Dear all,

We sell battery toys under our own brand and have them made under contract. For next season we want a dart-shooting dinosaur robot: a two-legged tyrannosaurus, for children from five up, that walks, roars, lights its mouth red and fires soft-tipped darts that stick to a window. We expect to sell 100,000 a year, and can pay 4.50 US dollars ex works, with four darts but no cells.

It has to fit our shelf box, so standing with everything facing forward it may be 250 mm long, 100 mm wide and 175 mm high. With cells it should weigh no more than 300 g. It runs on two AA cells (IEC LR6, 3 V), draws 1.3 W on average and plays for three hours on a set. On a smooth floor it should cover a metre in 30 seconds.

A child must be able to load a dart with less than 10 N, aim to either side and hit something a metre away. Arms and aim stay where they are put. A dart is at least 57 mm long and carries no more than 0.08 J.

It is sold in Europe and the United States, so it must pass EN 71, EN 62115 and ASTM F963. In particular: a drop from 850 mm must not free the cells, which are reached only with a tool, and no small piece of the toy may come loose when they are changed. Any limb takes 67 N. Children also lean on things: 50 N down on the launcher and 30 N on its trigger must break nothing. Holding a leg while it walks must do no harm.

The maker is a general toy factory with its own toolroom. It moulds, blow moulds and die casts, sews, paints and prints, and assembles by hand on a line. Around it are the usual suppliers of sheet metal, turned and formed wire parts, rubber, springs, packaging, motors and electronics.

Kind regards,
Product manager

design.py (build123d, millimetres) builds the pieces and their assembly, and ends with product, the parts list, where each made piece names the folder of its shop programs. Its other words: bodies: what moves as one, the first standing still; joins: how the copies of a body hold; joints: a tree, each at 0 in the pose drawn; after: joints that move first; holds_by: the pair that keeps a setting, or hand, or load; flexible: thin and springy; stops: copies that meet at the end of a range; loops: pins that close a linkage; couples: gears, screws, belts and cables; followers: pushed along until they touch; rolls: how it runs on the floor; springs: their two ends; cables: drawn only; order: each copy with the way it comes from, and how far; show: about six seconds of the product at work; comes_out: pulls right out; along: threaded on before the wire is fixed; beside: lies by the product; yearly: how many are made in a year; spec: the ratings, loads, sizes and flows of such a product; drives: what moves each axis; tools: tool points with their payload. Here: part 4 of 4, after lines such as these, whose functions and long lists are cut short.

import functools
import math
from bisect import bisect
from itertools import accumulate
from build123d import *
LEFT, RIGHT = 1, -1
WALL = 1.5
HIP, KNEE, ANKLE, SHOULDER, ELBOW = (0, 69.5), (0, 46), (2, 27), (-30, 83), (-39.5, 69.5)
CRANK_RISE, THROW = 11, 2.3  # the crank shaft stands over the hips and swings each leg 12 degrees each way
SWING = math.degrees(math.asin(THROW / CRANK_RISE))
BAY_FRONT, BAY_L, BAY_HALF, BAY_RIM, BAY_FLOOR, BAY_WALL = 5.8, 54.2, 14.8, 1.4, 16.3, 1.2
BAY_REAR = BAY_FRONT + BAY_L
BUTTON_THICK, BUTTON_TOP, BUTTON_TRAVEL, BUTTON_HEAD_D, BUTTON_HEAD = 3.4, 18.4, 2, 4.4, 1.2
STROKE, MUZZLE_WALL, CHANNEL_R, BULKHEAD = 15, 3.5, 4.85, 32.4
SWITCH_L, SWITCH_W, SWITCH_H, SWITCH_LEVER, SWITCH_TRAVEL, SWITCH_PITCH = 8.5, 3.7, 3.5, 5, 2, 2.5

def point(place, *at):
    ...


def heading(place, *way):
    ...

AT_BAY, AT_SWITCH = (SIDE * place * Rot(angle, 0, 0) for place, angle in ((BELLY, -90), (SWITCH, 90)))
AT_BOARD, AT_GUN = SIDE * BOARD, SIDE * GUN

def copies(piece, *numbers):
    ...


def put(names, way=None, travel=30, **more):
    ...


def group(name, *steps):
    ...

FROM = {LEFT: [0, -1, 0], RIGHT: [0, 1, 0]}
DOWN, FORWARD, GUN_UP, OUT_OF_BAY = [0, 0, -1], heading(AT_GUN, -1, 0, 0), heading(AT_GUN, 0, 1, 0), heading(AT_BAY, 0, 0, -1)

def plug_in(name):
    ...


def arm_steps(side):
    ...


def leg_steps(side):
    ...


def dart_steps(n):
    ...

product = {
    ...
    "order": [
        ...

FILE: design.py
        put("@gearbox", FROM[LEFT], 50), put(copies("Screw", 5, 6), FROM[RIGHT], 15), plug_in("motor"),
        group("launcher", put("Right launcher half-1"),
              group("follower", put("Follower-1"), put("Launch spring-1", heading(AT_GUN, 1, 0, 0), 14)), put("@follower", FROM[LEFT], 15),
              group("button", put("Fire button-1"), put("Button spring-1", heading(AT_GUN, 0, -1, 0), 6)), put("@button", FROM[LEFT], 15),
              put("Left launcher half-1", FROM[LEFT], 15), put(copies("Screw", 11, 12), FROM[LEFT], 20), put("Swivel ring-1", heading(AT_GUN, 0, -1, 0), 8)),
        put("@launcher", FROM[LEFT]), put("Left tail half-1", FROM[LEFT]), put(copies("Screw", 1, 2), FROM[LEFT], 22),
        group("left side", put("Left body half-1"), *arm_steps(LEFT)), put("@left side", FROM[LEFT], 35),
        put(copies("Long screw", 1, 2, 3, 4), FROM[LEFT]), put(copies("Screw", 3, 4), FROM[LEFT], 15), put("Long screw-12", FROM[RIGHT]),
        *leg_steps(LEFT), *leg_steps(RIGHT),
        put(copies("Cell", 1, 2), OUT_OF_BAY, 20),
        put("Cell door-1", heading(AT_BAY, -1, 0, -0.6), 25, turn={"at": point(AT_BAY, BAY_REAR + BAY_WALL, 0, WALL), "axis": [0, -1, 0], "angle": 10}), put("Door screw-1", OUT_OF_BAY, 10),
        dart_steps(1), put("@dart 1", FORWARD, 45, aside={"Fire button-1": heading(AT_GUN, 0, -BUTTON_TRAVEL, 0)}),
        *(step for n in (2, 3, 4) for step in (dart_steps(n), put(f"@dart {n}", [0, 0, 1], 10))),
    ],
    "show": [{"move": {"switch": SWITCH_TRAVEL}, "seconds": 0.3}, {"light": True, "seconds": 0.3},
             {"move": {"crank": 1080, "roll": round(3 * 4 * math.dist(HIP, ANKLE) * THROW / CRANK_RISE)}, "seconds": 2.4, "steady": True},
             {"move": {"left shoulder": -45, "right shoulder": -45, "swivel": 60}, "seconds": 1}, {"move": {"left shoulder": 0, "right shoulder": 0, "swivel": 0}, "seconds": 0.9},
             {"move": {"button": BUTTON_TRAVEL}, "seconds": 0.4}, {"move": {"follower": STROKE, "dart": 60}, "seconds": 0.4}, {"move": {"button": 0}, "seconds": 0.3}],
    "spec": {"size": [225, 90, 155], "grams": 246, "volts": 3, "watts": 1.3, "run_hours": 3,
             "work": [{"drive": "crank", "by": "motor", "out": "left hip", "travel": round(2 * SWING), "newtons": 30, "rated": 50}],
             "loads": [{"joint": "crank", "newton_metres": 0.06}, {"joint": "button", "newtons": 30}, {"on": "Right launcher half-1", "newtons": 50, "way": DOWN}]},
}
